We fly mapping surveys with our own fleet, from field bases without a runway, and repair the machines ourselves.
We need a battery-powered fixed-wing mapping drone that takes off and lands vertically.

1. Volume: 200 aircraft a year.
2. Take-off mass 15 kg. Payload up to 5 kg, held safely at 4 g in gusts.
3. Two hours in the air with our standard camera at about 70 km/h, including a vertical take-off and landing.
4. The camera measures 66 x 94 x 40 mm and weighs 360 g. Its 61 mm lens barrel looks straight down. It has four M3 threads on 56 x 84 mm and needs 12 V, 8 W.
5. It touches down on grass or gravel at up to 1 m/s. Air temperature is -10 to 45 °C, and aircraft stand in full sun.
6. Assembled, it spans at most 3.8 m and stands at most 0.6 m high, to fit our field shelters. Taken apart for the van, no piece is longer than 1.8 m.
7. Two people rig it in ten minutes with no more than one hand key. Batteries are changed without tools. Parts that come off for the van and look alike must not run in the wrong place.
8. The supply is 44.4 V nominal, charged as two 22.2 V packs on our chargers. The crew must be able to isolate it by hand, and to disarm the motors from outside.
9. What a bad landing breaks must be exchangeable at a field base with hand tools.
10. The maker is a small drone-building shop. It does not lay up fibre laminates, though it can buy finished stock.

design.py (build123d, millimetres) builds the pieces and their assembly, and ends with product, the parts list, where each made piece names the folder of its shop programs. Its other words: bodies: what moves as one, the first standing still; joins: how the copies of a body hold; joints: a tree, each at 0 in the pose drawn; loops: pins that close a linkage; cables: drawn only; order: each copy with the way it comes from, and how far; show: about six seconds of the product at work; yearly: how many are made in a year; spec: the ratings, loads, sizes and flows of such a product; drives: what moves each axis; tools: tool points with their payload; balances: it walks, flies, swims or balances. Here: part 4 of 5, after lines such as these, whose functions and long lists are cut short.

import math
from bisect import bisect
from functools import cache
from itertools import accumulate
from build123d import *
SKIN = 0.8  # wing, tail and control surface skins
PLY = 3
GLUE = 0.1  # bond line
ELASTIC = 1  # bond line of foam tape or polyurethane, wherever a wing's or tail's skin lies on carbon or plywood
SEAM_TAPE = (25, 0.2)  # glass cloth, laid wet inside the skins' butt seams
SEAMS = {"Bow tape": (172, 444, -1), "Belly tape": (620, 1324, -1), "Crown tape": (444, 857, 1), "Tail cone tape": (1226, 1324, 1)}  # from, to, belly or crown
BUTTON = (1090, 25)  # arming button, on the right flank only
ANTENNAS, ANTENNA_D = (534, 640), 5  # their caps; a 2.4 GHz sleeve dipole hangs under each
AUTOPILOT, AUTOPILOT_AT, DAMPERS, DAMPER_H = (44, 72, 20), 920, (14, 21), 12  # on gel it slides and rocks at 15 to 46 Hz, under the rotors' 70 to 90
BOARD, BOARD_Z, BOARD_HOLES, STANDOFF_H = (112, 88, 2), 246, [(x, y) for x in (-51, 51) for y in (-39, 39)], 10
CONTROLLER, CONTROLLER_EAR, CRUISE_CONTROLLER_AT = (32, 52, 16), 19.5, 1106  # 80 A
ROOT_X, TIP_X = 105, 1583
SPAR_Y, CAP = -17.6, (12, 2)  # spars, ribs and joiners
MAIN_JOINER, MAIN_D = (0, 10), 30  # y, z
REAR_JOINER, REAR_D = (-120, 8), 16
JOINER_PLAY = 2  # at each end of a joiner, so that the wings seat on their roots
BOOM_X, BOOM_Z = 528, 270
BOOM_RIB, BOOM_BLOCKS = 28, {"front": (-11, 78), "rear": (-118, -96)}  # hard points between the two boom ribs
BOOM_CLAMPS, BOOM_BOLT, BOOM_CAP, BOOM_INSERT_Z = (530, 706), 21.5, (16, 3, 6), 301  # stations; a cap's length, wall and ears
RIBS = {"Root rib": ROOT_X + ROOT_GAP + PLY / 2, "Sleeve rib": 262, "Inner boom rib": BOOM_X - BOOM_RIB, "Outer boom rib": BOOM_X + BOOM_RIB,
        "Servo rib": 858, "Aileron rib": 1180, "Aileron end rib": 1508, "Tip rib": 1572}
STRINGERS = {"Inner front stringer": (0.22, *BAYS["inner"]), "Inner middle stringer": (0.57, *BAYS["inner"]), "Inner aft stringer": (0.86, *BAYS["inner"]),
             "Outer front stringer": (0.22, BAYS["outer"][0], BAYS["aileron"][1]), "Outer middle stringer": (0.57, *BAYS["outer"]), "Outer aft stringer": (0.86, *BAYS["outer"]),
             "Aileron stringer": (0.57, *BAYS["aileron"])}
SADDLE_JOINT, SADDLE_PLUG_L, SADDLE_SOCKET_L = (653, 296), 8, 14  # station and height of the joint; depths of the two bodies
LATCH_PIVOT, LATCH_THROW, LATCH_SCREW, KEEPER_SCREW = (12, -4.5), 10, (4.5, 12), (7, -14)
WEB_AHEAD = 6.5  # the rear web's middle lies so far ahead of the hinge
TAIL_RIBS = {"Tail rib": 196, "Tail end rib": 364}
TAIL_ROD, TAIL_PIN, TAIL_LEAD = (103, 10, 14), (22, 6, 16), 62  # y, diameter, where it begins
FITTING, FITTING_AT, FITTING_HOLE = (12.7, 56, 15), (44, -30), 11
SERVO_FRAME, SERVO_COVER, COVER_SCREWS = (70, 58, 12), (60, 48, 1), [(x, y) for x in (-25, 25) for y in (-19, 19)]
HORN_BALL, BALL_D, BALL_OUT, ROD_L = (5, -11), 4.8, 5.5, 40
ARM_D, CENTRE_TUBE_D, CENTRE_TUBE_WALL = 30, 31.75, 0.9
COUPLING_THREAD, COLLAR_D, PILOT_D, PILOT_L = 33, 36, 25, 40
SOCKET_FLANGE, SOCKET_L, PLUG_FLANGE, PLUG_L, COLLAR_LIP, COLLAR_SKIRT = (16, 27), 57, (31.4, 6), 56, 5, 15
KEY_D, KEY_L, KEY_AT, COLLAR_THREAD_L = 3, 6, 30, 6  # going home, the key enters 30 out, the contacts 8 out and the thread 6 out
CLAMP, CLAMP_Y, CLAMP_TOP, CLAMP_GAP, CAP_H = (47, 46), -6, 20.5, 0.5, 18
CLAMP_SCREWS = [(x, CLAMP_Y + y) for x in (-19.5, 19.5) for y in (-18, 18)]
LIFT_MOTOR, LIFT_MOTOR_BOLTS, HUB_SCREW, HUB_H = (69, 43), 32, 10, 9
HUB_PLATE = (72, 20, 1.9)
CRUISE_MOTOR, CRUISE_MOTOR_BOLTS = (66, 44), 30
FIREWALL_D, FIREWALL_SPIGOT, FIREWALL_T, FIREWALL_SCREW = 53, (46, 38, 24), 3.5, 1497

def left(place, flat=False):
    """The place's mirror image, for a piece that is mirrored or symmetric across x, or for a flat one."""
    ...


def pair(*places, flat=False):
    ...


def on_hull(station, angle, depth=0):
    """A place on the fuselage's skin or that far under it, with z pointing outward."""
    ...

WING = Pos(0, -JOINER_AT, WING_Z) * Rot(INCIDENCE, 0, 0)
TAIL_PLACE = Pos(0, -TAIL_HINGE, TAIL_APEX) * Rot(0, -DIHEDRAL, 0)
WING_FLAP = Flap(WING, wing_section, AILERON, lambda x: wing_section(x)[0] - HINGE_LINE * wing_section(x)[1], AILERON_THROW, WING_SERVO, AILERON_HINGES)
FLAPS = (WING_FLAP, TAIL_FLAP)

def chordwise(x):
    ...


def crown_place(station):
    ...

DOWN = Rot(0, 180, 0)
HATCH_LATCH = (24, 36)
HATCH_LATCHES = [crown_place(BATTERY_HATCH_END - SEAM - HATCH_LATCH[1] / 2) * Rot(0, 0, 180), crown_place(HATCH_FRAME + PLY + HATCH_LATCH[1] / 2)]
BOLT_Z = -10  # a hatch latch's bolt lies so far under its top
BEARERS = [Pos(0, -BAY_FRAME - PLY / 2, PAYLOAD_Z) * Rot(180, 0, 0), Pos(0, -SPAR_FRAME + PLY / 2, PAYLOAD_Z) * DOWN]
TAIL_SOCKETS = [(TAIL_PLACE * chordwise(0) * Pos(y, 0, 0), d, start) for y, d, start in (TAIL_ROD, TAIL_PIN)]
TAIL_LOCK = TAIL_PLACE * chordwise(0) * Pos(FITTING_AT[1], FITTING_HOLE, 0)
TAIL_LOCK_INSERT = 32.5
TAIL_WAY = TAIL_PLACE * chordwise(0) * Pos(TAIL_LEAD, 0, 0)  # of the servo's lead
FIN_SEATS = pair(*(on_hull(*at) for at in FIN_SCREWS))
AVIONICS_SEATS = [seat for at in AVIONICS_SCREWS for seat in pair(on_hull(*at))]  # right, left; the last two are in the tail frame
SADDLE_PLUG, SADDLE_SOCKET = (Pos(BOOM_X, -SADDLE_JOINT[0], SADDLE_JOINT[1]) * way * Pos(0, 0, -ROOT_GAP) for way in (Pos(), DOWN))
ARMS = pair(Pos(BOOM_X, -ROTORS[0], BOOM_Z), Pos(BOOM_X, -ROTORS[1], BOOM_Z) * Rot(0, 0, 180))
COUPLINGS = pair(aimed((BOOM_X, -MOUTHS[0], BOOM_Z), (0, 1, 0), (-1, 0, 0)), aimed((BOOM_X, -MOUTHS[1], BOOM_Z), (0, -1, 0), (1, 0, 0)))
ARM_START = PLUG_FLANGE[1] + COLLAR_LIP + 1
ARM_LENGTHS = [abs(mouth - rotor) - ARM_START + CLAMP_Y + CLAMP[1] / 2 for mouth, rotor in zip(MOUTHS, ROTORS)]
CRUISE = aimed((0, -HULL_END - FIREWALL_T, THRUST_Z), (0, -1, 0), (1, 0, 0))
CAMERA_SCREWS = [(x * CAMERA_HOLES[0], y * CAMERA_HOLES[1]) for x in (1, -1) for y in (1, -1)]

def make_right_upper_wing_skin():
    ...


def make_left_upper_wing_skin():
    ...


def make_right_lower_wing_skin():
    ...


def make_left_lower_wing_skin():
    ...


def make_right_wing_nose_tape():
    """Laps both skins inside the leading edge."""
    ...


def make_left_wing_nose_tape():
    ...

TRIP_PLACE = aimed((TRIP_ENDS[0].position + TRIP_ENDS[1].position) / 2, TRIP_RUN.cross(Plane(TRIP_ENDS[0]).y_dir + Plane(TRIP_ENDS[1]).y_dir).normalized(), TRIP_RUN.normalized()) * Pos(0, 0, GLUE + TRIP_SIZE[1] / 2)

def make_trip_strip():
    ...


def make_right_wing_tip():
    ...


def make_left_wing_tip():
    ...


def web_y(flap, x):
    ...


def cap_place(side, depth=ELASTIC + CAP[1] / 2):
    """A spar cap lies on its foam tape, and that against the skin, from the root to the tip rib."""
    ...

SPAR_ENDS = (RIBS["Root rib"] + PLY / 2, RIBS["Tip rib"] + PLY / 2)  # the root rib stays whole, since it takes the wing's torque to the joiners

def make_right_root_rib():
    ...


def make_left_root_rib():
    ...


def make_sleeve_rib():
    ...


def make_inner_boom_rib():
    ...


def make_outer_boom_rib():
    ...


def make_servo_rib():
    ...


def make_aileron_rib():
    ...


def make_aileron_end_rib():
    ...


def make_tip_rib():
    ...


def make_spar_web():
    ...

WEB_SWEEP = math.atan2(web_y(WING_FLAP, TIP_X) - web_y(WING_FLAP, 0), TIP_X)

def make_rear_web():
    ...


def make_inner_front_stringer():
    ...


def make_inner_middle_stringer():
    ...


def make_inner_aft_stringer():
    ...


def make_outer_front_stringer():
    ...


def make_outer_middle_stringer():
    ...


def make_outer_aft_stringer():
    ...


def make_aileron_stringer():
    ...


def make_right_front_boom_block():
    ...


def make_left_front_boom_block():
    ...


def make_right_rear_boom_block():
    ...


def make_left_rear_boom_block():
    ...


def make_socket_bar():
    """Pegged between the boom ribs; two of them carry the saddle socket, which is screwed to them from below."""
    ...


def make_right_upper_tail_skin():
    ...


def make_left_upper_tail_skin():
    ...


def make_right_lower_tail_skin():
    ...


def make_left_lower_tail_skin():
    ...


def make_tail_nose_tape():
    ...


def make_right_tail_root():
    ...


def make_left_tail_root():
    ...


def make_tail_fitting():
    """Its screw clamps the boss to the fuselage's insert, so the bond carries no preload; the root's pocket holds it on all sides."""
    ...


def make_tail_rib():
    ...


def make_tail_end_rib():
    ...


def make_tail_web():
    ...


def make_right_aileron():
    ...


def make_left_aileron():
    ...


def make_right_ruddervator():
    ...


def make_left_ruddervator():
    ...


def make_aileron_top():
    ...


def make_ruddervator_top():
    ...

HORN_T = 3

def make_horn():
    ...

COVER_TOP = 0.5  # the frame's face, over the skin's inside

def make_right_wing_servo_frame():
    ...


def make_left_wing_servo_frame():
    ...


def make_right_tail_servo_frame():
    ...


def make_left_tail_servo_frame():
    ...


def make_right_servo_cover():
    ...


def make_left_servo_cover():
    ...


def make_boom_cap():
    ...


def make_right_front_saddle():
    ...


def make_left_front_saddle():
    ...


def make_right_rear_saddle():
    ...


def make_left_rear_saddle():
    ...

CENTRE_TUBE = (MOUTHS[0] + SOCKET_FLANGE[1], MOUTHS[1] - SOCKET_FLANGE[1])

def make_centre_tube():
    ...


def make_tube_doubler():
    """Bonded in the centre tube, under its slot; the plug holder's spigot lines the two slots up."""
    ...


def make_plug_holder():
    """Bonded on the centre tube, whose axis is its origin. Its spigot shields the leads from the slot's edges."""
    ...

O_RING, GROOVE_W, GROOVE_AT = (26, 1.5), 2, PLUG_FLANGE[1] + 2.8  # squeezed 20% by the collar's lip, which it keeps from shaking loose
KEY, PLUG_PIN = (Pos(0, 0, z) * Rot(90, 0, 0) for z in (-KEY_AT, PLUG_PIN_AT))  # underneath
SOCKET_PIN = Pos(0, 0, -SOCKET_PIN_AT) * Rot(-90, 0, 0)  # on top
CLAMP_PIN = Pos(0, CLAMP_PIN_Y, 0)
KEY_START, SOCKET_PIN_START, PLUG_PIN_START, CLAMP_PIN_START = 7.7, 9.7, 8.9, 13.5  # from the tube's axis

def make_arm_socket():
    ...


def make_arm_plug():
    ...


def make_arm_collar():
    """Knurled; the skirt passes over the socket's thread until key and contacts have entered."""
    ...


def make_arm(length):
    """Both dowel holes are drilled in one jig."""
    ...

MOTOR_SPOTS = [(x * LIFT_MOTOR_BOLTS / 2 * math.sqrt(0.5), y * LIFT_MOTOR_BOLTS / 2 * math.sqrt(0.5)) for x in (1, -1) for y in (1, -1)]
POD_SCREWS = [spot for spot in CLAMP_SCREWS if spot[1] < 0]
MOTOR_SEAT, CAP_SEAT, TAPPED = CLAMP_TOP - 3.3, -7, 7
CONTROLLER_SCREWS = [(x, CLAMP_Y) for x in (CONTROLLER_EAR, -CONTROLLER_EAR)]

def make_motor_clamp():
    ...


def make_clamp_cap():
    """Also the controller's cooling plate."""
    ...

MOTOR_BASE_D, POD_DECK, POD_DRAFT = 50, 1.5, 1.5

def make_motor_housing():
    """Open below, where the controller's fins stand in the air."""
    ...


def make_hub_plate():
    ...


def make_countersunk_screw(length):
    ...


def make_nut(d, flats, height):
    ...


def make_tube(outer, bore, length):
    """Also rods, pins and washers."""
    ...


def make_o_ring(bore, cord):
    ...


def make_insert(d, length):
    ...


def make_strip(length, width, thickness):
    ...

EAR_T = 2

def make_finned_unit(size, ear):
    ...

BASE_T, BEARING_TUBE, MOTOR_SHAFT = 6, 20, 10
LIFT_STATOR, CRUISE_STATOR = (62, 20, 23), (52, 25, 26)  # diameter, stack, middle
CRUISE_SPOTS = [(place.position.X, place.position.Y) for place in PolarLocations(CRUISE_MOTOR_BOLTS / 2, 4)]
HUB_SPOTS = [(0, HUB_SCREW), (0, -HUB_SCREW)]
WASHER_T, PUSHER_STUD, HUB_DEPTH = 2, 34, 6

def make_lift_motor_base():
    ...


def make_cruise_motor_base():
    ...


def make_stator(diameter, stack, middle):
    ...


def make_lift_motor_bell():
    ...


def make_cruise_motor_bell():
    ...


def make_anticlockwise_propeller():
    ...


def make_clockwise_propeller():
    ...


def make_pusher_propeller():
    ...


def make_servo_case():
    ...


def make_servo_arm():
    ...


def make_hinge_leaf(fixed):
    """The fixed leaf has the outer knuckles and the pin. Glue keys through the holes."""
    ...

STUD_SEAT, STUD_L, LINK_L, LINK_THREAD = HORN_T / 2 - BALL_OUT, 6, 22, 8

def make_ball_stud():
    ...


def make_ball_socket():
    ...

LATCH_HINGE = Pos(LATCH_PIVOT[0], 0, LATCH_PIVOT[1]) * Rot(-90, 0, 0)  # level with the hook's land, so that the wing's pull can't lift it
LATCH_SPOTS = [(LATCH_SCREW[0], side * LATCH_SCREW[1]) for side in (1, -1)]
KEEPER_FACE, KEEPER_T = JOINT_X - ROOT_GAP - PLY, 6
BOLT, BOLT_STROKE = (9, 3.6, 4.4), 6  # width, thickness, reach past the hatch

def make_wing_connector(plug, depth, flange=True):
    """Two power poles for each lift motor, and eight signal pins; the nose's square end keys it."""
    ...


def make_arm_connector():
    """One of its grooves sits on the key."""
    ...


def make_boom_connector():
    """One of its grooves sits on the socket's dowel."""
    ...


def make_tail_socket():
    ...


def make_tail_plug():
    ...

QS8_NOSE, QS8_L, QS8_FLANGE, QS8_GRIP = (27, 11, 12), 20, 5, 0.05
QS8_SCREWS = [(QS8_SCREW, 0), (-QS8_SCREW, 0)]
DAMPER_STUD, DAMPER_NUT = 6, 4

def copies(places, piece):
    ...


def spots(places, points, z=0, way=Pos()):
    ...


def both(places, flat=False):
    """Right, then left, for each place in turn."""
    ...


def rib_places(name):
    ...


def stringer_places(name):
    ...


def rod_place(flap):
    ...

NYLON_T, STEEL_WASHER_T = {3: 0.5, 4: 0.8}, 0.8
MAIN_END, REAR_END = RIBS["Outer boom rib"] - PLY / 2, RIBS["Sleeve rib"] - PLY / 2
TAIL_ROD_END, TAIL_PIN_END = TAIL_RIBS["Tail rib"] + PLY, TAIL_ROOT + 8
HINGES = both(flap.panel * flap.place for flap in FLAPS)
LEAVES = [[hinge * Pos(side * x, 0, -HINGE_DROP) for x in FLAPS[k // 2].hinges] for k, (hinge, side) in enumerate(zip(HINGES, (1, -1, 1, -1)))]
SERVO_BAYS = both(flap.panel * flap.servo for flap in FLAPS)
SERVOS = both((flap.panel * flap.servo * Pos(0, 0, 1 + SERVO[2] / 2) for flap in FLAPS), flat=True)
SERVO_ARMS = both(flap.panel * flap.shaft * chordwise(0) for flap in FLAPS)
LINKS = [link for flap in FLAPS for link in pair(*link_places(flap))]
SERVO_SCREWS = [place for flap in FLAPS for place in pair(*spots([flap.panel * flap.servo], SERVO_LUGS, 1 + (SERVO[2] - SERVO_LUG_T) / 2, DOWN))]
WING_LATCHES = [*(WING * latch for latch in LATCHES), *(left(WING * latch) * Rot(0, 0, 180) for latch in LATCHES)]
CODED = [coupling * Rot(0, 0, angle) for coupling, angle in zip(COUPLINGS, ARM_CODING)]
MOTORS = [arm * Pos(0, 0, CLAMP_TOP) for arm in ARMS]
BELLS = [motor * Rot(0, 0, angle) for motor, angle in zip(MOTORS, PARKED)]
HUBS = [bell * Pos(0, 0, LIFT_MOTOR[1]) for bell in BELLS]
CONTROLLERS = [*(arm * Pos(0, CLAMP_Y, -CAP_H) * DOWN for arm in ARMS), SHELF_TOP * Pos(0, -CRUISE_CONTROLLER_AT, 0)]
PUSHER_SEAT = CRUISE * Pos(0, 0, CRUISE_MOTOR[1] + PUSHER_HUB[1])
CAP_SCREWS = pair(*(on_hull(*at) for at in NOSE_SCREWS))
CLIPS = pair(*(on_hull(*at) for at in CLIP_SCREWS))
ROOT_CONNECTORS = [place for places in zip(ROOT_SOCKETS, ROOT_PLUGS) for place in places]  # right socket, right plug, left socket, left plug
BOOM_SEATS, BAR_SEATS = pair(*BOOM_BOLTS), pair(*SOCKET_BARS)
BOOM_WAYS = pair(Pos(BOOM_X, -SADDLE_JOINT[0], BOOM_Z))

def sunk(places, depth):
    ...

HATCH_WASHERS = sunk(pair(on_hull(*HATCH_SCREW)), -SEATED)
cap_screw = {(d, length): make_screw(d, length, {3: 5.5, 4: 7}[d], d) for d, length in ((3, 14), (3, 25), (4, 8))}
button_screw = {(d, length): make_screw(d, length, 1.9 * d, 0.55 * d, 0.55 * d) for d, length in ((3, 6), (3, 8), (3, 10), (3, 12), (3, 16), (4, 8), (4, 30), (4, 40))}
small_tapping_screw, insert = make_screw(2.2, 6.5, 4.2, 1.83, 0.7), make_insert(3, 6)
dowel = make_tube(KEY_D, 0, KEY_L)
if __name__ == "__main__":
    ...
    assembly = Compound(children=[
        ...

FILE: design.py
        # Wings
        WING * make_right_upper_wing_skin(),  # Right upper wing skin-1
        WING * make_right_lower_wing_skin(),  # Right lower wing skin-1
        WING * make_left_upper_wing_skin(),  # Left upper wing skin-1
        WING * make_left_lower_wing_skin(),  # Left lower wing skin-1
        WING * make_right_wing_nose_tape(),  # Right wing nose tape-1
        WING * make_left_wing_nose_tape(),  # Left wing nose tape-1
        WING * make_right_wing_tip(),  # Right wing tip-1
        WING * make_left_wing_tip(),  # Left wing tip-1
        *copies(pair(WING * TRIP_PLACE), make_trip_strip()),  # Trip strip
        *copies(pair(WING * Pos(0, SPAR_Y, 0) * Rot(90, 0, 0), flat=True), make_spar_web()),  # Spar web
        *copies(pair(WING * Pos(0, web_y(WING_FLAP, 0), 0) * Rot(0, 0, math.degrees(WEB_SWEEP)) * Rot(90, 0, 0), flat=True), make_rear_web()),  # Rear web
        *copies(pair(WING * cap_place(1), WING * cap_place(-1)), make_strip(SPAR_ENDS[1] - SPAR_ENDS[0] - 2 * GLUE, *CAP)),  # Spar cap
        *copies(pair(*(WING * cap_place(side, ELASTIC / 2) for side in (1, -1))), make_strip(SPAR_ENDS[1] - SPAR_ENDS[0] - 2 * GLUE, CAP[0], ELASTIC)),  # Cap tape
        rib_places("Root rib")[0] * make_right_root_rib(),  # Right root rib-1
        rib_places("Root rib")[1] * make_left_root_rib(),  # Left root rib-1
        *copies(rib_places("Sleeve rib"), make_sleeve_rib()),  # Sleeve rib
        *copies(rib_places("Inner boom rib"), make_inner_boom_rib()),  # Inner boom rib
        *copies(rib_places("Outer boom rib"), make_outer_boom_rib()),  # Outer boom rib
        *copies(rib_places("Servo rib"), make_servo_rib()),  # Servo rib
        *copies(rib_places("Aileron rib"), make_aileron_rib()),  # Aileron rib
        *copies(rib_places("Aileron end rib"), make_aileron_end_rib()),  # Aileron end rib
        *copies(rib_places("Tip rib"), make_tip_rib()),  # Tip rib
        *copies(stringer_places("Inner front stringer"), make_inner_front_stringer()),  # Inner front stringer
        *copies(stringer_places("Inner middle stringer"), make_inner_middle_stringer()),  # Inner middle stringer
        *copies(stringer_places("Inner aft stringer"), make_inner_aft_stringer()),  # Inner aft stringer
        *copies(stringer_places("Outer front stringer"), make_outer_front_stringer()),  # Outer front stringer
        *copies(stringer_places("Outer middle stringer"), make_outer_middle_stringer()),  # Outer middle stringer
        *copies(stringer_places("Outer aft stringer"), make_outer_aft_stringer()),  # Outer aft stringer
        *copies(stringer_places("Aileron stringer"), make_aileron_stringer()),  # Aileron stringer
        # Tail
        TAIL_PLACE * make_right_upper_tail_skin(),  # Right upper tail skin-1
        TAIL_PLACE * make_right_lower_tail_skin(),  # Right lower tail skin-1
        left(TAIL_PLACE) * make_left_upper_tail_skin(),  # Left upper tail skin-1
        left(TAIL_PLACE) * make_left_lower_tail_skin(),  # Left lower tail skin-1
        *copies(pair(TAIL_PLACE, flat=True), make_tail_nose_tape()),  # Tail nose tape
        TAIL_PLACE * make_right_tail_root(),  # Right tail root-1
        left(TAIL_PLACE) * make_left_tail_root(),  # Left tail root-1
        *copies(pair(TAIL_PLACE * Pos(0, WEB_AHEAD, 0) * Rot(90, 0, 0), flat=True), make_tail_web()),  # Tail web
        *copies(rib_places("Tail rib"), make_tail_rib()),  # Tail rib
        *copies(rib_places("Tail end rib"), make_tail_end_rib()),  # Tail end rib
        *copies(sunk(pair(TAIL_SOCKETS[0][0]), -TAIL_ROD[2]), make_tube(TAIL_ROD[1], TAIL_ROD[1] - 2, TAIL_ROD_END - TAIL_ROD[2])),  # Tail rod
        *copies(sunk(pair(TAIL_SOCKETS[1][0]), -TAIL_PIN[2]), make_tube(TAIL_PIN[1], 0, TAIL_PIN_END - TAIL_PIN[2])),  # Tail pin
        *copies(pair(TAIL_PLACE * Pos(*FITTING_AT) * chordwise(0)), make_tail_fitting()),  # Tail fitting
        *copies(sunk(pair(TAIL_LOCK), -TAIL_LOCK_INSERT), insert),  # Tail insert
        *copies(sunk(pair(TAIL_LOCK), -FITTING_AT[0] - FITTING[0] / 2), cap_screw[3, 25]),  # Tail screw
        *copies(pair(TAIL_WAY), make_tail_socket()),  # Tail socket
        *copies(pair(TAIL_WAY), make_tail_plug()),  # Tail plug
        # Control surfaces
        HINGES[0] * make_right_aileron(),  # Right aileron-1
        HINGES[1] * make_left_aileron(),  # Left aileron-1
        HINGES[2] * make_right_ruddervator(),  # Right ruddervator-1
        HINGES[3] * make_left_ruddervator(),  # Left ruddervator-1
        *copies(pair(HINGES[0] * Pos(0, 0, -SKIN / 2), flat=True), make_aileron_top()),  # Aileron top
        *copies(pair(HINGES[2] * Pos(0, 0, -SKIN / 2), flat=True), make_ruddervator_top()),  # Ruddervator top
        *copies([leaf * FLAPS[k // 2].lean for k, leaves in enumerate(LEAVES) for leaf in leaves], make_hinge_leaf(True)),  # Fixed leaf
        *copies([leaf for leaves in LEAVES for leaf in leaves], make_hinge_leaf(False)),  # Moving leaf
        *copies(both(flap.panel * flap.horn for flap in FLAPS), make_horn()),  # Horn
        SERVO_BAYS[0] * make_right_wing_servo_frame(),  # Right wing servo frame-1
        SERVO_BAYS[1] * make_left_wing_servo_frame(),  # Left wing servo frame-1
        SERVO_BAYS[2] * make_right_tail_servo_frame(),  # Right tail servo frame-1
        SERVO_BAYS[3] * make_left_tail_servo_frame(),  # Left tail servo frame-1
        *copies(SERVO_BAYS[0::2], make_right_servo_cover()),  # Right servo cover
        *copies(SERVO_BAYS[1::2], make_left_servo_cover()),  # Left servo cover
        *copies(spots(SERVO_BAYS, COVER_SCREWS, COVER_TOP - SERVO_COVER[2], DOWN), small_tapping_screw),  # Cover screw
        *copies(SERVOS, make_servo_case()),  # Servo
        *copies(SERVO_ARMS, make_servo_arm()),  # Servo arm
        *copies(SERVO_SCREWS, small_tapping_screw),  # Servo screw
        *copies(LINKS, make_ball_stud()),  # Ball stud
        *copies(LINKS, make_ball_socket()),  # Ball socket
        *copies([link * Pos(0, 0, STUD_SEAT - HORN_T) * DOWN for link in LINKS], make_nut(2, 4, 1.6)),  # Stud nut
        *copies([link * Pos(0, LINK_L, 0) * Rot(-90, 0, 0) for link in LINKS], make_nut(2, 4, 1.6)),  # Jam nut
        *copies(both(rod_place(flap) for flap in FLAPS), make_tube(2, 0, -ROD_L)),  # Pushrod
        # Booms
        WING * make_right_front_boom_block(),  # Right front boom block-1
        WING * make_right_rear_boom_block(),  # Right rear boom block-1
        WING * make_left_front_boom_block(),  # Left front boom block-1
        WING * make_left_rear_boom_block(),  # Left rear boom block-1
        *copies(sunk(BOOM_SEATS, BOOM_Z - BOOM_INSERT_Z), make_insert(4, 8)),  # Boom insert
        *copies([Pos(x, -station, BOOM_Z) for x in (BOOM_X, -BOOM_X) for station in BOOM_CLAMPS], make_boom_cap()),  # Boom cap
        *copies(sunk(BOOM_SEATS, BOOM_CAP[2] + STEEL_WASHER_T), make_tube(9, 4.3, STEEL_WASHER_T)),  # Boom washer
        *copies([seat * DOWN for seat in sunk(BOOM_SEATS, BOOM_CAP[2] + STEEL_WASHER_T)], button_screw[4, 40]),  # Boom bolt

        Pos(BOOM_X, 0, 0) * make_right_front_saddle(),  # Right front saddle-1
        Pos(BOOM_X, 0, 0) * make_right_rear_saddle(),  # Right rear saddle-1
        Pos(-BOOM_X, 0, 0) * make_left_front_saddle(),  # Left front saddle-1
        Pos(-BOOM_X, 0, 0) * make_left_rear_saddle(),  # Left rear saddle-1
        *copies([Pos(x, -CENTRE_TUBE[0], BOOM_Z) * Rot(0, 0, -90) for x in (BOOM_X, -BOOM_X)], make_centre_tube()),  # Centre tube
        *copies([way * Rot(90, 0, 0) for way in BOOM_WAYS], make_tube_doubler()),  # Tube doubler
        *copies(BOOM_WAYS, make_plug_holder()),  # Plug holder
        *copies(pair(SADDLE_PLUG), make_wing_connector(True, SADDLE_PLUG_L, flange=False)),  # Saddle plug
        *copies(pair(SADDLE_SOCKET), make_wing_connector(False, SADDLE_SOCKET_L)),  # Saddle socket
        *copies(BAR_SEATS, make_socket_bar()),  # Socket bar
        *copies(BAR_SEATS, insert),  # Bar insert
        *copies(sunk(BAR_SEATS, -PLY), make_countersunk_screw(8)),  # Bar screw
        *copies(COUPLINGS, make_arm_socket()),  # Arm socket
        *copies(COUPLINGS, make_arm_plug()),  # Arm plug
        *copies(COUPLINGS, make_arm_collar()),  # Arm collar
        *copies([coupling * KEY * Pos(0, 0, KEY_START) for coupling in COUPLINGS], dowel),  # Arm key
        *copies([coupling * SOCKET_PIN * Pos(0, 0, SOCKET_PIN_START) for coupling in COUPLINGS], dowel),  # Socket dowel
        *copies([coupling * PLUG_PIN * Pos(0, 0, PLUG_PIN_START) for coupling in COUPLINGS], dowel),  # Plug dowel
        *copies([arm * CLAMP_PIN * Pos(0, 0, CLAMP_PIN_START) for arm in ARMS], dowel),  # Clamp dowel
        *copies(sunk(COUPLINGS, -GROOVE_AT), make_o_ring(*O_RING)),  # Collar ring
        *copies(CODED, make_boom_connector()),  # Boom connector
        *copies(CODED, make_arm_connector()),  # Arm connector
        *copies(sunk(COUPLINGS[0::2], -ARM_START), make_arm(ARM_LENGTHS[0])),  # Front arm
        *copies(sunk(COUPLINGS[1::2], -ARM_START), make_arm(ARM_LENGTHS[1])),  # Rear arm
        # Lift drives
        *copies(ARMS, make_motor_clamp()),  # Motor clamp
        *copies(ARMS, make_clamp_cap()),  # Clamp cap
        *copies(spots(ARMS, CLAMP_SCREWS, CAP_SEAT, DOWN), cap_screw[3, 14]),  # Clamp screw
        *copies(ARMS, make_motor_housing()),  # Motor housing
        *copies(spots(MOTORS, POD_SCREWS, POD_DECK), button_screw[3, 6]),  # Housing screw
        *copies(MOTORS, make_lift_motor_base()),  # Lift motor base
        *copies(MOTORS, make_stator(*LIFT_STATOR)),  # Lift motor stator
        *copies(BELLS, make_lift_motor_bell()),  # Lift motor bell
        *copies(spots(ARMS, MOTOR_SPOTS, MOTOR_SEAT, DOWN) + spots([CRUISE], CRUISE_SPOTS, -FIREWALL_T, DOWN), cap_screw[4, 8]),  # Motor screw
        *copies(CONTROLLERS, make_finned_unit(CONTROLLER, CONTROLLER_EAR)),  # Motor controller
        *copies(spots(ARMS, CONTROLLER_SCREWS, -CAP_H - EAR_T, DOWN), button_screw[3, 8]),  # Controller screw
        *copies(HUBS[0::3], make_anticlockwise_propeller()),  # Anticlockwise propeller
        *copies(HUBS[1:3], make_clockwise_propeller()),  # Clockwise propeller
        *copies(sunk(HUBS, -HUB_H), make_hub_plate()),  # Hub plate
        *copies(spots(HUBS, HUB_SPOTS, HUB_H + HUB_PLATE[2]), button_screw[3, 16]),  # Hub screw
        # Cruise drive
        CRUISE * make_cruise_motor_base(),  # Cruise motor base-1
        CRUISE * make_stator(*CRUISE_STATOR),  # Cruise motor stator-1
        CRUISE * make_cruise_motor_bell(),  # Cruise motor bell-1
        PUSHER_SEAT * DOWN * Rot(0, 0, 90) * make_pusher_propeller(),  # Pusher propeller-1
        PUSHER_SEAT * make_tube(24, 8.4, WASHER_T),  # Pusher washer-1
        PUSHER_SEAT * Pos(0, 0, WASHER_T) * make_nut(8, 13, 9.2),  # Pusher nut-1
    ])


# ---------------------------------------------------------------- The product's lists

def one(name, k=0):
    return f"{name}-{k + 1}"


def some(name, count, unit=0):
    """The copies of one unit, where each unit has so many."""
    return [one(name, unit * count + k) for k in range(count)]


def put(names, way, travel=30, **more):
    return {"put": [names] if isinstance(names, str) else names, "from": list(way), "travel": travel, **more}


def led(names, *path, **more):
    return {"put": [names] if isinstance(names, str) else names, "path": [list(move) for move in path], **more}


def out(place, along="z"):
    return getattr(Plane(place), along + "_dir")


def driven_in(name, places, first=0, travel=20):
    return [put(one(name, first + k), out(place), travel) for k, place in enumerate(places)]


def glued(name, *others):
    return [[name, other, "glue"] for other in others]


def made(material, finish, *names, **more):
    return {name: {"folder": name.lower().replace(" ", "_"), "material": material, "finish": finish, **more} for name in names}


def handed(*names):
    return [f"{side} {name}" for name in names for side in SIDES]


def bought(what, material, finish, grams, **more):
    return {"bought": what, "material": material, "finish": finish, "grams": grams, **more}


def standard(what, *names, **more):
    return {name: {"bought": what, **more} for name in names}


def thread(d, pitch, start, end, male=False):
    return {"male": male, "d": d, "pitch": pitch, "from": list(start), "to": list(end)}


def tapped(d, points, start, end):
    return [thread(d, {3: 0.5, 4: 0.7}[d], (x, y, start), (x, y, end)) for x, y in points]


def carbon(outer, bore, length, finish="black carbon", more=""):
    shape = f"tube {outer:g} x {bore:g}" if bore else f"rod {outer:g}"
    return bought(f"carbon fibre {shape}, {length:.0f} long{more}", "carbon fibre", finish, round(math.pi / 4 * (outer ** 2 - bore ** 2) * length * 0.00155, 1))


def glass_tape(width, length):
    return bought(f"glass-cloth seam tape {width} x {SEAM_TAPE[1]}, {length:.0f} long", "glass cloth in epoxy", "clear", round(width * SEAM_TAPE[1] * length * 0.0016, 1), flexible=True)


SIDES = ("Right", "Left")
UP, UNDER, AHEAD, AFT = Vector(0, 0, 1), Vector(0, 0, -1), Vector(0, 1, 0), Vector(0, -1, 0)
OUTBOARD = (Vector(1, 0, 0), Vector(-1, 0, 0))
WING_UP = out(WING)
ROTOR_NAMES = [f"{side.lower()} {end} rotor" for side in SIDES for end in ("front", "rear")]
SURFACES = handed("aileron", "ruddervator")
PROPELLERS = ["Anticlockwise propeller-1", "Clockwise propeller-1", "Clockwise propeller-2", "Anticlockwise propeller-2"]
ARM_TUBES = [one(f"{end} arm", side) for side in (0, 1) for end in ("Front", "Rear")]
FRAMES = ["Bay frame-1", "Spar frame-1", "Rear spar frame-1", "Hatch frame-1"]
WHITE, NATURAL, BLACK = "white paint", "white plastic", "black plastic"
LIFT_UNIT, CRUISE_UNIT = "brushless outrunner motor 6220, 220 KV, 12S, 55 A", "brushless outrunner motor 5225, 180 KV, 12S, 60 A, with position sensor"
SERVO_UNIT, LATCH_UNIT, HATCH_UNIT = "thin wing servo 10 mm, metal gears, 7.4 V, 1 N m", "flush draw latch 68 x 32, spring loaded", "flush slide latch 24 x 36, spring loaded"
HINGE_UNIT = "pinned nylon hinge 16 x 26 with a 1 mm steel pin, etched for bonding"

PIECES = {
    **made("PC", WHITE, *handed("shell", "upper wing skin", "lower wing skin", "upper tail skin", "lower tail skin", "aileron", "ruddervator"),
           "Nose cap", "Battery hatch", "Avionics hatch", "Aileron top", "Ruddervator top", "Trip strip"),
    **made("plywood", "birch", *handed("root plate", "root rib"), *list(RIBS)[1:], *TAIL_RIBS, "Bay frame", "Spar frame", "Rear spar frame", "Hatch frame", "Battery tray", "Battery stop",
           "Avionics shelf", "Autopilot plate", "Spar web", "Rear web", "Tail web", "Sleeve ring"),
    **made("foam", NATURAL, *STRINGERS),
    **made("PA12", WHITE, *handed("wing tip", "tail root", "front saddle", "rear saddle", "servo cover"), "Belly cover", "Ventral fin", "Pitot mast", "Leg saddle"),
    **made("ASA", NATURAL, "Motor housing"),
    **made("PA12", NATURAL, *handed("wing servo frame", "tail servo frame", "sill rail", "nose ring"), "Receiver bracket", "Tail frame", "Tail block", "Leg block", "Bearer", "Cable clip", "Latch seat", "Horn"),
    **made("PA12", NATURAL, *handed("avionics rail", "front boom block", "rear boom block", "sleeve collar"), "Connector seat", "Boom cap", "Shelf boss", "Socket bar", "Plug holder"),
    **made("PA12", "black paint", "Foot", "Hatch rib"),
    **made("aluminium 7075-T6", "aluminium", "Leg plate"),
    **made("aluminium 7075-T6", "black paint", "Leg bow"),
    **made("aluminium 6061-T6", WHITE, "Centre tube"),
    **made("aluminium 6061-T6", "dark grey anodised", "Hub plate"),
    **made("aluminium 6061-T6", "#a9aec6 anodised", "Tail fitting"),
    **made("aluminium 6061-T6", "aluminium", "Clamp cap", "Firewall", "Motor clamp", "Payload plate", "Tube doubler"),
    **made("aluminium 6061-T6", "grey anodised", "Arm plug"),
    **made("aluminium 6061-T6", "aluminium", "Arm socket", threads=[thread(COUPLING_THREAD, 1, (0, 0, 0), (0, 0, 2.5 - SOCKET_FLANGE[0]), True)]),
    **made("aluminium 6061-T6", "black anodised", "Arm collar", threads=[thread(COUPLING_THREAD, 1, (0, 0, -COLLAR_THREAD_L), (0, 0, 0))]),
    **made("FR4", "green", "Power board"),
    **standard("INSERT M3x6", "Bearer insert", "Nose insert", "Avionics hatch insert", "Fin insert", "Tail insert", "Connector insert", "Shelf insert", "Bar insert"),
    **standard("INSERT M4x6", "Battery hatch insert"), **standard("INSERT M4x8", "Boom insert"), **standard("INSERT M2.5x5", "Latch insert"),
    **standard("ISO7380 M2.5x8", "Latch screw"), **standard("ISO7380 M3x6", "Board screw", "Housing screw", "Camera screw"),
    **standard("ISO7380 M3x8", "Nose screw", "Avionics hatch screw", "Standoff screw", "Socket screw", "Controller screw", "Payload screw", "Belly screw"),
    **standard("ISO7380 M3x10", "Unit screw", "Firewall screw"), **standard("ISO7380 M3x12", "Fin screw"), **standard("ISO7380 M3x16", "Hub screw"),
    **standard("ISO7380 M4x8", "Battery hatch screw"), **standard("ISO7380 M4x30", "Leg screw"), **standard("ISO7380 M4x40", "Boom bolt"),
    **standard("NYLON M3", "Skin washer"), **standard("NYLON M4", "Hatch washer"), **standard("ISO7089 M4", "Boom washer"),
    **standard("ISO4762 M3x14", "Clamp screw"), **standard("ISO4762 M3x25", "Tail screw"), **standard("ISO4762 M4x8", "Motor screw"),
    **standard("ISO10642 M3x6", "Damper screw"), **standard("ISO10642 M3x8", "Root plate screw", "Connector screw", "Bar screw"),
    **standard("TAPPING 2.2x6.5", "Cover screw", "Servo screw"), **standard("TAPPING 2.9x9.5", "Clip screw"),
    **standard("ISO4032 M2", "Stud nut", "Jam nut"), **standard("ISO10511 M3", "Unit nut"),
    **standard("ISO7040 M8", "Pusher nut"), **standard("ISO4035 M10x0.75", "Button nut"),
    **standard(f"ROD M2x{ROD_L}", "Pushrod"), **standard(f"ISO2338 {KEY_D}x{KEY_L}", "Arm key", "Socket dowel", "Plug dowel", "Clamp dowel"), **standard(f"ORING {O_RING[0]}x{O_RING[1]}", "Collar ring"),
    "Pusher washer": bought("large or penny washer ISO7093 M8, 24 x 2, zinc steel", "steel", "zinc steel", 6.2),
    "Standoff": bought("brass board pillar M3 x 10, tapped through", "brass", "brass", 1.76, threads=tapped(3, [(0, 0)], 0, STANDOFF_H)),
    "Main joiner": carbon(MAIN_D, MAIN_D - 4, 2 * (MAIN_END - JOINER_PLAY)),
    "Rear joiner": carbon(REAR_D, REAR_D - 2, 2 * (REAR_END - JOINER_PLAY)),
    "Main centre sleeve": carbon(MAIN_D + 2, MAIN_D + GLUE, 2 * ROOT_X),
    "Rear centre sleeve": carbon(REAR_D + 2, REAR_D + GLUE, 2 * ROOT_X),
    "Main sleeve": carbon(MAIN_D + 2, MAIN_D + GLUE, MAIN_END - ROOT_X, more=", wound at 45 degrees"),  # a torque tube: it takes half of the boom's 42 N m
    "Rear sleeve": carbon(REAR_D + 2, REAR_D + GLUE, REAR_END - ROOT_X),
    "Tail rod": carbon(TAIL_ROD[1], TAIL_ROD[1] - 2, TAIL_ROD_END - TAIL_ROD[2]),
    "Tail pin": carbon(TAIL_PIN[1], 0, TAIL_PIN_END - TAIL_PIN[2]),
    "Front arm": carbon(ARM_D, ARM_D - 2, ARM_LENGTHS[0], WHITE, ", drilled for two dowels"),
    "Rear arm": carbon(ARM_D, ARM_D - 2, ARM_LENGTHS[1], WHITE, ", drilled for two dowels"),
    "Spar cap": bought("pultruded carbon fibre strip 12 x 2, 1465 long", "carbon fibre", "black carbon", 55),
    **{name: glass_tape(SEAM_TAPE[0], end - start) for name, (start, end, _) in SEAMS.items()},
    **dict.fromkeys(handed("wing nose tape"), glass_tape(30, SPAR_ENDS[1] - SPAR_ENDS[0])),
    "Tail nose tape": glass_tape(SEAM_TAPE[0], 355),
    "Cap tape": bought("acrylic foam bonding tape 12 x 1, 1465 long", "acrylic foam", "grey foam", 13),
    "Fixed leaf": bought(HINGE_UNIT, "PA6", NATURAL, 0.3),
    "Moving leaf": bought(HINGE_UNIT, "PA6", NATURAL, 0.2),
    "Lift motor base": bought(LIFT_UNIT, "aluminium 7075", "aluminium", 45, threads=tapped(4, MOTOR_SPOTS, 0, BASE_T)),
    "Lift motor stator": bought(LIFT_UNIT, "copper on silicon steel", "copper", 210),
    "Lift motor bell": bought(LIFT_UNIT, "aluminium and steel", WHITE, 135, threads=tapped(3, HUB_SPOTS, LIFT_MOTOR[1], LIFT_MOTOR[1] - HUB_DEPTH)),
    "Cruise motor base": bought(CRUISE_UNIT, "aluminium 7075", "black anodised", 60, threads=tapped(4, CRUISE_SPOTS, 0, BASE_T)),
    "Cruise motor stator": bought(CRUISE_UNIT, "copper on silicon steel", "copper", 200),
    "Cruise motor bell": bought(CRUISE_UNIT, "aluminium and steel", "black anodised", 150,
                                threads=[thread(8, 1.25, (0, 0, CRUISE_MOTOR[1] + 14), (0, 0, CRUISE_MOTOR[1] + PUSHER_STUD), True)]),
    "Motor controller": bought("brushless speed controller 80 A, 12S, opto, with sensor port and propeller parking", "aluminium", "black anodised", 70),
    "Anticlockwise propeller": bought("carbon propeller 22 x 6.6 inch, anticlockwise", "carbon fibre", BLACK, 50),
    "Clockwise propeller": bought("carbon propeller 22 x 6.6 inch, clockwise", "carbon fibre", BLACK, 50),
    "Pusher propeller": bought("wooden pusher propeller 18 x 14 inch", "beech", "#c48a3f paint", 50),
    "Servo": bought(SERVO_UNIT, "aluminium", "black anodised", 26),
    "Servo arm": bought(SERVO_UNIT, "aluminium", "aluminium", 2),
    "Ball stud": bought("ball link M2, 4.8 ball", "steel", "zinc steel", 0.8, threads=[thread(2, 0.4, (0, 0, STUD_SEAT), (0, 0, STUD_SEAT - STUD_L), True)]),
    "Ball socket": bought("ball link M2, 4.8 ball", "PA6", BLACK, 0.3, threads=[thread(2, 0.4, (0, LINK_L, 0), (0, LINK_THREAD, 0))]),
    "Wing latch": bought(LATCH_UNIT, "aluminium", "#4a4a58 anodised", 14),
    "Latch lever": bought(LATCH_UNIT, "aluminium", WHITE, 8),
    "Latch keeper": bought("keeper for a flush draw latch 68 x 32", "aluminium", WHITE, 8,
                           threads=[thread(3, 0.5, *((x, side * KEEPER_SCREW[0], KEEPER_SCREW[1]) for x in (KEEPER_FACE, KEEPER_FACE - KEEPER_T))) for side in (1, -1)]),
    "Hatch latch": bought(HATCH_UNIT, "PA6", "light grey plastic", 8),
    "Hatch bolt": bought(HATCH_UNIT, "aluminium", "aluminium", 3),
    "Root socket": bought("wing connector socket, 4 poles 60 A and 8 signal pins", "PA6", BLACK, 17),
    "Root plug": bought("wing connector plug, 4 poles 60 A and 8 signal pins", "PA6", BLACK, 17),
    "Saddle socket": bought("wing connector socket, leads at the side, 4 poles 60 A and 8 signal pins", "PA6", BLACK, 15),
    "Saddle plug": bought("wing connector plug without flange, 4 poles 60 A and 8 signal pins", "PA6", BLACK, 12),
    "Boom connector": bought("round connector insert with four key positions, socket, 2 poles 60 A and 2 signal pins", "PA6", BLACK, 9),
    "Arm connector": bought("round connector insert with four key positions, plug, 2 poles 60 A and 2 signal pins", "PA6", BLACK, 9),
    "Tail socket": bought("round connector insert, socket, 3 poles 3 A", "PA6", BLACK, 1),
    "Tail plug": bought("round connector insert, plug, 3 poles 3 A", "PA6", BLACK, 1),
    "Battery": bought("lithium battery pack 6S 22.2 V 25 Ah, with protection board and thermistor", "lithium pouch cells", "dark grey plastic", 2600),
    "Battery pad": bought("self-adhesive sponge strip 18 x 10, 80 long", "foam", "black foam", 2),
    "Battery strap": bought("hook-and-loop strap 25 x 600", "fabric", "black fabric", 11, flexible=True),
    "Battery socket": bought("QS8-S anti-spark panel socket, 110 A, 300 A peak", "PA6", BLACK, 26, threads=tapped(3, QS8_SCREWS, -PLY, -PLY - QS8_FLANGE)),
    "Main fuse": bought("MIDI fuse 150 A 58 V in a covered holder", "PA6", BLACK, 35),
    "Battery plug": bought("QS8 plug, 110 A, 300 A peak", "PA6", BLACK, 20),
    "Damper": bought("silicone gel mount 8 x 12 M3, stud 6 mm and nut, 1.3 N/mm along and 0.25 N/mm across", "silicone gel on steel ends", "grey rubber", 1.7,
                     threads=[thread(3, 0.5, (0, 0, 0), (0, 0, -DAMPER_STUD), True), *tapped(3, [(0, 0)], DAMPER_H, DAMPER_H - DAMPER_NUT)]),
    "Autopilot": bought("autopilot 5 V 3 W with two supply inputs, gyros, accelerometers and barometer", "aluminium", "dark grey anodised", 70),
    "Radio": bought("data radio 900 MHz, 30 km, 5 V 5 W", "aluminium", "black anodised", 55),
    "Dipole": bought("half-wave sleeve dipole antenna 900 MHz, 156 long, with coaxial lead", "ABS", BLACK, 8),
    "RC receiver": bought("radio control receiver 2.4 GHz, two aerial sockets, 5 V", "ABS", BLACK, 6),
    "Antenna": bought("half-wave sleeve dipole antenna 2.4 GHz, 52 long with its cap, with coaxial lead", "ABS", "dark grey plastic", 3),
    "Satellite receiver": bought("satellite receiver with compass, 5 V", "ABS", BLACK, 32),
    "Airspeed sensor": bought("differential pressure airspeed sensor, 5 V", "ABS", BLACK, 4),
    "Pitot tube": bought("pitot-static tube 6 x 70", "aluminium", "aluminium", 5),
    "Arming button": bought("panel push button M10, latching, two poles, lit, 5 V", "aluminium", "black anodised", 5, threads=[thread(10, 0.75, (0, 0, 0), (0, 0, -12), True)]),
    "Camera plug": bought("push-pull plug, 4 poles 2 A, keyed", "brass", "chrome", 6),
    "Camera": bought("mapping camera 42 megapixel with 35 mm lens, 12 V 8 W", "aluminium", "black anodised", 360, threads=tapped(3, CAMERA_SCREWS, 0, 6))}


def surface_names(k):
    """Panel's skins, hinges (fixed and moving leaf), top and servo frame of a control surface."""
    side, panel, kind = SIDES[k % 2], ("wing", "tail")[k // 2], ("Aileron", "Ruddervator")[k // 2]
    hinges = [[one(leaf, sum(map(len, LEAVES[:k])) + n) for leaf in ("Fixed leaf", "Moving leaf")] for n in range(len(LEAVES[k]))]
    return [f"{side} upper {panel} skin-1", f"{side} lower {panel} skin-1", hinges, one(f"{kind} top", k % 2), f"{side} {panel} servo frame-1"]


def wing_ribs(side):
    return [f"{SIDES[side]} root rib-1", *(one(name, side) for name in list(RIBS)[1:])]


def boom_blocks(side):
    return [f"{SIDES[side]} {end} boom block-1" for end in BOOM_BLOCKS]


def all_joins():
    # No threadlocker goes near polycarbonate: screws through a skin have a nylon patch, and those that bear on one a nylon washer and 0.2 N m
    # The other screws and plain nuts in metal threads get a medium threadlocker, which no join names
    # Sleeves, tail rods, connector inserts and hatch latches are bonded with their mates in place, which takes up the pieces' tolerances
    # Shells and skins are bonded in cradles of their outer shape, whose stops place frames and ribs, with the two joiners as mandrels
    # The wings are closed at 25 C, the middle of the aircraft's range; a bead of filled epoxy backs each trailing edge
    # The skins lie on foam tape at the caps and on polyurethane at ribs and webs: at -10 and 60 C their ends slide 0.8 mm, which puts 0.3 MPa on the tape and 4 MPa in the skins
    hosts = (("Tail insert", 2, "Tail block-1"), ("Battery hatch insert", 2, "Hatch rib-1"), ("Fin insert", 4, "Tail frame-1"))
    joins = [[name, host, "press"] for insert, count, host in hosts for name in some(insert, count)]
    joins += [[one("Avionics hatch insert", k), host, "press"] for k, host in enumerate([one(rail) for rail in handed("avionics rail")] * 2 + ["Tail frame-1"] * 2)]
    hosts = (("Bearer insert", 8, "Bearer", 4), ("Latch insert", 8, "Latch seat", 2), ("Connector insert", 8, "Connector seat", 2), ("Shelf insert", 8, "Shelf boss", 1), ("Bar insert", 4, "Socket bar", 1))
    joins += [[one(insert, k), one(host, k // each), "press"] for insert, count, host, each in hosts for k in range(count)] + [["Camera plug-1", "Camera-1", "press"]]
    joins += [[one(name, k), host, "glue"] for name, hosts in (("Bearer", FRAMES[:2]), ("Battery pad", some("Battery stop", 2))) for k, host in enumerate(hosts)]
    joins += glued("Avionics shelf-1", "Hatch frame-1", "Tail frame-1", "RC receiver-1", *some("Shelf boss", 8)) + [["Dipole-1", "Tail frame-1", "press"]]
    joins += glued("Battery tray-1", "Bay frame-1", "Leg block-1", "Leg plate-1", *some("Battery stop", 2))
    joins += glued("Right shell-1", "Left shell-1", *some("Antenna", 2)) + glued("Right nose ring-1", "Left nose ring-1") + glued("Leg bow-1", *some("Foot", 2))
    joins += glued("Main centre sleeve-1", "Spar frame-1") + glued("Rear centre sleeve-1", "Rear spar frame-1")
    joins += glued("Receiver bracket-1", "Satellite receiver-1", "Airspeed sensor-1") + glued("Pitot mast-1", "Nose cap-1", "Pitot tube-1") + glued("Autopilot-1", "Autopilot plate-1")
    joins += glued("Battery hatch-1", "Hatch latch-1", "Hatch rib-1") + glued("Avionics hatch-1", "Hatch latch-2")
    joins += [[strap, other, "tie"] for strap in some("Battery strap", 2) for other in (*some("Battery", 2), "Battery tray-1")]
    for k, side in enumerate(SIDES):
        joins += [[one("Battery plug", k), one("Battery socket", k), "press"]]
        joins += [[insert, f"{side} nose ring-1", "press"] for insert in some("Nose insert", 2, k)]
        joins += glued(f"{side} nose ring-1", f"{side} shell-1", "Receiver bracket-1")
        joins += glued(f"{side} shell-1", *FRAMES, "Tail frame-1", "Tail block-1", "Battery tray-1", f"{side} sill rail-1", f"{side} root plate-1")
        joins += glued(f"{side} shell-1", "Avionics shelf-1", f"{side} avionics rail-1", *(one(tape) for tape in SEAMS))
        joins += glued(f"{side} root plate-1", "Main centre sleeve-1", "Rear centre sleeve-1", *FRAMES[1:3], one("Connector seat", 2 * k))
        ribs, caps, saddles = wing_ribs(k), some("Spar cap", 2, k), [f"{side} front saddle-1", f"{side} rear saddle-1"]
        upper, lower = surface_names(k)[:2]
        joins += glued(one("Spar web", k), *ribs, *caps, one("Main sleeve", k)) + glued(one("Rear web", k), *ribs) + glued(one("Main sleeve", k), *ribs[1:3])
        joins += glued(ribs[0], one("Main sleeve", k), one("Rear sleeve", k), *some("Latch seat", 2, k)) + glued(one("Sleeve ring", k), ribs[1], one("Rear sleeve", k))
        joins += glued(ribs[0], one("Connector seat", 2 * k + 1), f"{side} sleeve collar-1") + glued(one("Main sleeve", k), f"{side} sleeve collar-1", boom_blocks(k)[0])
        inside = [*ribs, one("Rear web", k), *(one(name, k) for name in STRINGERS), *boom_blocks(k), f"{side} wing nose tape-1", f"{side} wing tip-1"]
        joins += glued(upper, lower, *inside, one("Trip strip", k)) + glued(lower, *inside, *saddles)
        for tape, cap, skin, bar in zip(some("Cap tape", 2, k), caps, (upper, lower), some("Socket bar", 2, k)):
            joins += glued(tape, cap, skin) + glued(bar, *ribs[2:4])
        for n, block in enumerate(boom_blocks(k)):
            joins += glued(block, *ribs[2:4]) + [[insert, block, "press"] for insert in some("Boom insert", 2, 2 * k + n)]
        joins += glued(one("Centre tube", k), *some("Arm socket", 2, k), one("Tube doubler", k), one("Plug holder", k)) + glued(one("Plug holder", k), one("Saddle plug", k))
        ribs, root = [one(name, k) for name in TAIL_RIBS], f"{side} tail root-1"
        upper, lower = surface_names(2 + k)[:2]
        joins += glued(root, upper, lower, one("Tail rod", k), one("Tail pin", k), one("Tail fitting", k), one("Tail plug", k))
        joins += glued(one("Tail web", k), root, *ribs) + glued("Tail block-1", one("Tail socket", k))
        inside = [*ribs, one("Tail web", k), one("Tail nose tape", k)]
        joins += glued(upper, lower, *inside) + glued(lower, *inside) + glued(ribs[0], one("Tail rod", k))
    for k in range(4):
        upper, lower, hinges, top, servo_frame_name = surface_names(k)
        joins += glued(upper, *(fixed for fixed, _ in hinges)) + glued(top, *(moving for _, moving in hinges))
        joins += glued(lower, servo_frame_name) + glued(one(SURFACES[k]), top, one("Horn", k))
        joins += glued(one("Arm plug", k), ARM_TUBES[k], one("Arm connector", k)) + glued(one("Arm socket", k), one("Boom connector", k))
        joins += [[one(dowel, k), one(host, k), "press"] for dowel, host in (("Arm key", "Arm plug"), ("Plug dowel", "Arm plug"), ("Socket dowel", "Arm socket"), ("Clamp dowel", "Motor clamp"))]
        joins += [[one("Motor clamp", k), ARM_TUBES[k], "clamp"], [one("Clamp cap", k), ARM_TUBES[k], "clamp"]]
    return joins


def axis(name, on, place, along="z", **more):
    return {"name": name, "type": "hinge", "on": on, "moves": name, "at": list(place.position), "axis": list(out(place, along)), **more}


BODIES, JOINTS, LOOPS, DRIVES = {"airframe": []}, [], [], []
for k, rotor in enumerate(ROTOR_NAMES):
    BODIES[rotor] = [one("Lift motor bell", k), PROPELLERS[k], one("Hub plate", k), *some("Hub screw", 2, k)]
    JOINTS.append(axis(rotor, "airframe", HUBS[k]))
    DRIVES.append({"joint": rotor, "by": [one("Lift motor stator", k), one("Lift motor bell", k)], "rated": 1.7, "peak": 2.4, "speed": 39000})
BODIES["pusher"] = ["Cruise motor bell-1", "Pusher propeller-1", "Pusher washer-1", "Pusher nut-1"]
JOINTS.append(axis("pusher", "airframe", PUSHER_SEAT))
DRIVES.append({"joint": "pusher", "by": ["Cruise motor stator-1", "Cruise motor bell-1"], "rated": 1, "peak": 2, "speed": 42000})
for k, surface in enumerate(name.lower() for name in SURFACES):
    arm, rod, throw = f"{surface} servo", f"{surface} rod", FLAPS[k // 2].throw
    BODIES[surface] = [one(SURFACES[k]), surface_names(k)[3], one("Horn", k), one("Ball stud", 2 * k + 1), one("Stud nut", 2 * k + 1), *(moving for _, moving in surface_names(k)[2])]
    BODIES[arm] = [one("Servo arm", k), one("Ball stud", 2 * k), one("Stud nut", 2 * k)]
    BODIES[rod] = [one("Pushrod", k), *some("Ball socket", 2, k), *some("Jam nut", 2, k)]
    JOINTS += [axis(surface, "airframe", LEAVES[k][0], "x", range=[-throw, throw]), axis(arm, "airframe", SERVO_ARMS[k]), axis(rod, arm, LINKS[2 * k])]
    LOOPS.append({"between": [rod, surface], "type": "ball", "at": list(LINKS[2 * k + 1].position), "axis": list(out(LINKS[2 * k + 1]))})
    DRIVES.append({"joint": surface, "by": [one("Servo", k), one("Servo arm", k)], "rated": 0.7, "peak": 1.5, "speed": 260})
# Hatch bolts and wing latch levers spring back by themselves
for k, bolt in enumerate(("battery hatch bolt", "avionics hatch bolt")):
    BODIES[bolt] = [one("Hatch bolt", k)]
    JOINTS.append(axis(bolt, "airframe", HATCH_LATCHES[k], "y", type="slide", range=[-BOLT_STROKE, 0], holds_by="hand"))
for k, lever in enumerate(f"{side.lower()} {end} latch lever" for side in SIDES for end in ("front", "rear")):
    BODIES[lever] = [one("Latch lever", k)]
    JOINTS.append(axis(lever, "airframe", WING_LATCHES[k] * LATCH_HINGE, range=[0, LATCH_THROW], holds_by="hand"))


def surface_steps(k):
    """Hangs a control surface on its finished panel, where its fixed leaves slide in between skin and web, and links it to its servo."""
    _, _, hinges, top, _ = surface_names(k)
    hinge, below, sideways = HINGES[k], -out(SERVO_BAYS[k]), out(LINKS[2 * k])
    rod_way = out(LINKS[2 * k], "y")
    surface, pushrod = SURFACES[k].lower(), f"pushrod {k + 1}"
    return [{"group": surface, "steps": [{"put": [one(SURFACES[k])]}, *(put(leaves, out(hinge)) for leaves in hinges), put(top, out(hinge)), put(one("Horn", k), -out(hinge))]},
            put("@" + surface, -out(hinge * FLAPS[k // 2].lean, "y"), 100),
            put([one("Servo", k), one("Servo arm", k)], below, 40), put(some("Servo screw", 2, k), below),
            {"group": pushrod, "steps": [{"put": [one("Pushrod", k)]}, *(
                put([one(name, 2 * k + end) for name in names], rod_way * way, 20) for names in (["Jam nut"], ["Ball stud", "Ball socket"]) for end, way in ((0, -1), (1, 1)))]},
            put("@" + pushrod, sideways, 20), put(some("Stud nut", 2, k), -sideways, 10),
            put(one(f"{SIDES[k % 2]} servo cover", k // 2), below), put(some("Cover screw", 4, k), below)]


def with_inserts(name, host, *inserts):
    return {"group": name, "steps": [{"put": [host]}, *(step for insert in inserts for step in driven_in(*insert))]}


def connector_seat_steps(k):
    return with_inserts(f"connector seat {k + 1}", one("Connector seat", k), ("Connector insert", [ROOT_CONNECTORS[k]] * 2, 2 * k))


def boom_steps(k):
    """The boom is wired on the bench, and plugs into the wing as it is bolted up."""
    boom, sockets = f"{SIDES[k].lower()} boom", []
    for end, way in ((2 * k, AHEAD), (2 * k + 1, AFT)):
        sockets += [{"group": f"socket {end + 1}", "steps": [{"put": [one("Arm socket", end)]}, put(one("Boom connector", end), -way)]}, put(f"@socket {end + 1}", way, 50)]
    return [{"group": boom, "steps": [{"put": [one("Centre tube", k)]}, put(one("Tube doubler", k), AHEAD, 260), put(one("Plug holder", k), UP), *sockets,
                                      put(some("Socket dowel", 2, k), UP), put(one("Saddle plug", k), UP)]},
            put("@" + boom, UNDER, 60), put(some("Boom cap", 2, k), UNDER), put(some("Boom washer", 4, k), UNDER), put(some("Boom bolt", 4, k), UNDER, 60)]


def harness_steps(k):
    """The leads are laid through the ribs while the wing is still open. Their slack lets the socket and the plug be drawn out later."""
    return [put(one("Saddle socket", k), UNDER, 40), put(some("Bar screw", 2, k), UNDER), put(one("Root plug", k), -OUTBOARD[k]), put(some("Connector screw", 2, 2 * k + 1), -OUTBOARD[k])]

def wing_steps(k):
    """The latches are set to their keepers with the wing home; after that their levers free it."""
    side, outboard, ribs, caps = SIDES[k], OUTBOARD[k], wing_ribs(k), some("Spar cap", 2, k)
    upper, lower, _, _, servo_frame_name = surface_names(k)
    root, panel, hard_point = (f"{side.lower()} {name}" for name in ("root rib", "lower wing panel", "hard point"))
    return [connector_seat_steps(2 * k + 1),
            {"group": root, "steps": [{"put": [ribs[0]]}, put([*some("Latch seat", 2, k), f"{side} sleeve collar-1"], outboard, 50), put(f"@connector seat {2 * k + 2}", outboard, 50),
                                      *driven_in("Latch insert", spots(WING_LATCHES[2 * k:2 * k + 2], LATCH_SPOTS), 4 * k)]},
            {"group": hard_point, "steps": [{"put": [ribs[2]]}, put([*boom_blocks(k), *some("Socket bar", 2, k)], outboard), put(ribs[3], outboard),
                                            put(some("Boom insert", 4, k), UP, 40), put(some("Bar insert", 2, k), UNDER)]},
            {"group": panel, "steps": [{"put": [lower]}, put(servo_frame_name, WING_UP, 50)]},
            {"group": f"{side.lower()} wing", "steps": [
                {"put": [one("Spar web", k)]}, put("@" + root, -outboard, 60), put("@" + hard_point, WING_UP, 60), put([ribs[1], *ribs[4:]], WING_UP, 60),
                put([one(name, k) for name in ("Rear web", *STRINGERS)], -WING_UP, 60),
                *(put(strip, WING_UP * way) for strips in (caps, some("Cap tape", 2, k)) for strip, way in zip(strips, (1, -1))), put(one("Sleeve ring", k), WING_UP, 50),
                put([one("Main sleeve", k), one("Rear sleeve", k)], -outboard, MAIN_END), put(f"{side} wing nose tape-1", out(WING, "y")), put("@" + panel, -WING_UP, 60),
                *harness_steps(k), put(upper, WING_UP, 60), put(f"{side} wing tip-1", outboard), put(one("Trip strip", k), WING_UP), *surface_steps(k),
                put(f"{side} front saddle-1", (0, 1, -0.15), 120), put(f"{side} rear saddle-1", (0, -1, -0.05), 220), *boom_steps(k)]},
            put(f"@{side.lower()} wing", outboard, MAIN_END),
            *(put([one("Wing latch", n), one("Latch lever", n)], out(WING_LATCHES[n])) for n in (2 * k, 2 * k + 1)),
            *driven_in("Latch screw", spots(WING_LATCHES[2 * k:2 * k + 2], LATCH_SPOTS), 4 * k)]


def tail_steps(k):
    side, place = SIDES[k], pair(TAIL_PLACE)[k]
    up, outboard = out(place), out(pair(TAIL_LOCK)[k])
    upper, lower, _, _, servo_frame_name = surface_names(2 + k)
    panel, bones = f"{side.lower()} lower tail panel", f"{side.lower()} tail ribs"
    return [{"group": panel, "steps": [{"put": [lower]}, put(servo_frame_name, up)]},
            {"group": bones, "steps": [{"put": [one("Tail web", k)]}, put([one(name, k) for name in TAIL_RIBS], up)]},
            {"group": f"{side.lower()} tail", "steps": [
                {"put": [f"{side} tail root-1"]}, put([one("Tail rod", k), one("Tail pin", k), one("Tail plug", k)], -outboard, 200), put(one("Tail fitting", k), up),
                put("@" + bones, outboard), put(one("Tail nose tape", k), AHEAD), put("@" + panel, -up), put(upper, up), *surface_steps(2 + k)]},
            put(one("Tail socket", k), outboard), put(f"@{side.lower()} tail", outboard, 80), put(one("Tail screw", k), outboard, 30)]


def arm_steps(k):
    way = out(COUPLINGS[k])
    motor, arm = f"lift motor {k + 1}", f"arm {k + 1}"
    return [{"group": motor, "steps": [{"put": [one("Motor clamp", k)]}, put(one("Clamp dowel", k), UP), put(one("Motor housing", k), UP, 70), put(some("Housing screw", 2, k), UP),
                                       put([one(f"Lift motor {part}", k) for part in ("base", "stator", "bell")], UP), put(some("Motor screw", 4, k), UNDER, 70)]},
            {"group": arm, "steps": [{"put": [one("Arm plug", k)]}, put(one("Arm key", k), UNDER), put(one("Arm connector", k), -way), put(one("Collar ring", k), way, 60),
                                     put(one("Arm collar", k), way, 80), put(ARM_TUBES[k], way, 60), put(one("Plug dowel", k), UNDER), put("@" + motor, UP, 60),
                                     put(one("Clamp cap", k), UNDER, 50), put(some("Clamp screw", 4, k), UNDER, 50), put(one("Motor controller", k), UNDER), put(some("Controller screw", 2, k), UNDER)]},
            put("@" + arm, way, 70), put(PROPELLERS[k], UP), put(one("Hub plate", k), UP), put(some("Hub screw", 2, k), UP)]


def hatch_steps(k, name, *more):
    """The bolt goes into its frame first, and the hatch swings down."""
    latch = HATCH_LATCHES[k]
    swing = {"at": list((latch * Pos(0, HATCH_LATCH[1] / 2 + 2, BOLT_Z + BOLT[1] / 2)).position), "axis": list(out(latch, "x")), "angle": -4}
    return [{"group": name.lower(), "steps": [{"put": [f"{name}-1"]}, put([one("Hatch latch", k), one("Hatch bolt", k)], out(latch, "y"), 50), *more]},
            led("@" + name.lower(), out(latch, "y") * -6, UP * 120, turn=swing)]


INTO_SHELL = OUTBOARD[1]
ORDER = [
    {"put": ["Right shell-1"]},
    *(with_inserts(f"{side.lower()} nose ring", f"{side} nose ring-1", ("Nose insert", CAP_SCREWS[2 * k:2 * k + 2], 2 * k)) for k, side in enumerate(SIDES)),
    with_inserts("hatch rib", "Hatch rib-1", ("Battery hatch insert", HATCH_WASHERS)),
    with_inserts("tail frame", "Tail frame-1", ("Avionics hatch insert", AVIONICS_SEATS[4:], 4), ("Fin insert", FIN_SEATS)),
    *({"group": f"{side.lower()} avionics rail", "steps": [{"put": [f"{side} avionics rail-1"]}, *(put(one("Avionics hatch insert", n), out(AVIONICS_SEATS[n]), 20) for n in (k, k + 2))]}
      for k, side in enumerate(SIDES)),
    with_inserts("tail block", "Tail block-1", ("Tail insert", pair(TAIL_LOCK))),
    {"group": "leg block", "steps": [{"put": ["Leg block-1"]}, put("Leg plate-1", UP)]},
    *(with_inserts(f"bearer {k + 1}", one("Bearer", k), ("Bearer insert", [bearer] * 4, 4 * k)) for k, bearer in enumerate(BEARERS)),
    {"group": "battery bay", "steps": [{"put": ["Battery tray-1"]}, put(some("Battery stop", 2), UP), put(some("Battery pad", 2), UP), put("@leg block", UNDER), put("Bay frame-1", AFT), put("@bearer 1", AFT),
                                       put("Main fuse-1", AHEAD), put(some("Unit screw", 2, 2), AHEAD), put(some("Unit nut", 2), AFT)]},
    {"group": "spar frame", "steps": [{"put": ["Spar frame-1"]}, put(["@bearer 2"], AHEAD), put(some("Standoff", 4), AHEAD), put(some("Standoff screw", 4), AFT)]},
    {"group": "shelf", "steps": [{"put": ["Avionics shelf-1"]}, put(some("Shelf boss", 8), UNDER), put(some("Shelf insert", 8), UP), put("Hatch frame-1", AHEAD)]},
    *(put(name, INTO_SHELL, 220) for name in (*map(one, SEAMS), "@right nose ring", "@left nose ring", "@battery bay", "@spar frame", "Rear spar frame-1", "@shelf", "@tail frame", "@tail block")),
    put("Left shell-1", INTO_SHELL, 220),
    *(led(f"{side} sill rail-1", outboard * -30, UP * 120) for side, outboard in zip(SIDES, OUTBOARD)),
    *(step for k, side in enumerate(SIDES) for step in (
        connector_seat_steps(2 * k),
        {"group": f"{side.lower()} root plate", "steps": [{"put": [f"{side} root plate-1"]}, put(some("Latch keeper", 2, k), -OUTBOARD[k]), put(f"@connector seat {2 * k + 1}", -OUTBOARD[k]),
                                                           put(some("Root plate screw", 4, k), OUTBOARD[k])]},
        put(f"@{side.lower()} root plate", OUTBOARD[k], 40))),
    put(["Main centre sleeve-1", "Rear centre sleeve-1"], OUTBOARD[0], 230),
    *(led(one("Cable clip", k), out(clip) * -15, Vector(-clip.position.X / 2, 0, 0), UP * 100) for k, clip in enumerate(CLIPS)), *driven_in("Clip screw", CLIPS),
    put("Arming button-1", out(on_hull(*BUTTON))), led("Button nut-1", out(on_hull(*BUTTON)) * -25, OUTBOARD[0] * -20, UP * 100),
    *(led(f"@{side.lower()} avionics rail", outboard * -40, UP * 80) for side, outboard in zip(SIDES, OUTBOARD)),
    *driven_in("Antenna", [crown_place(s) for s in ANTENNAS], travel=60), put("Dipole-1", UNDER),
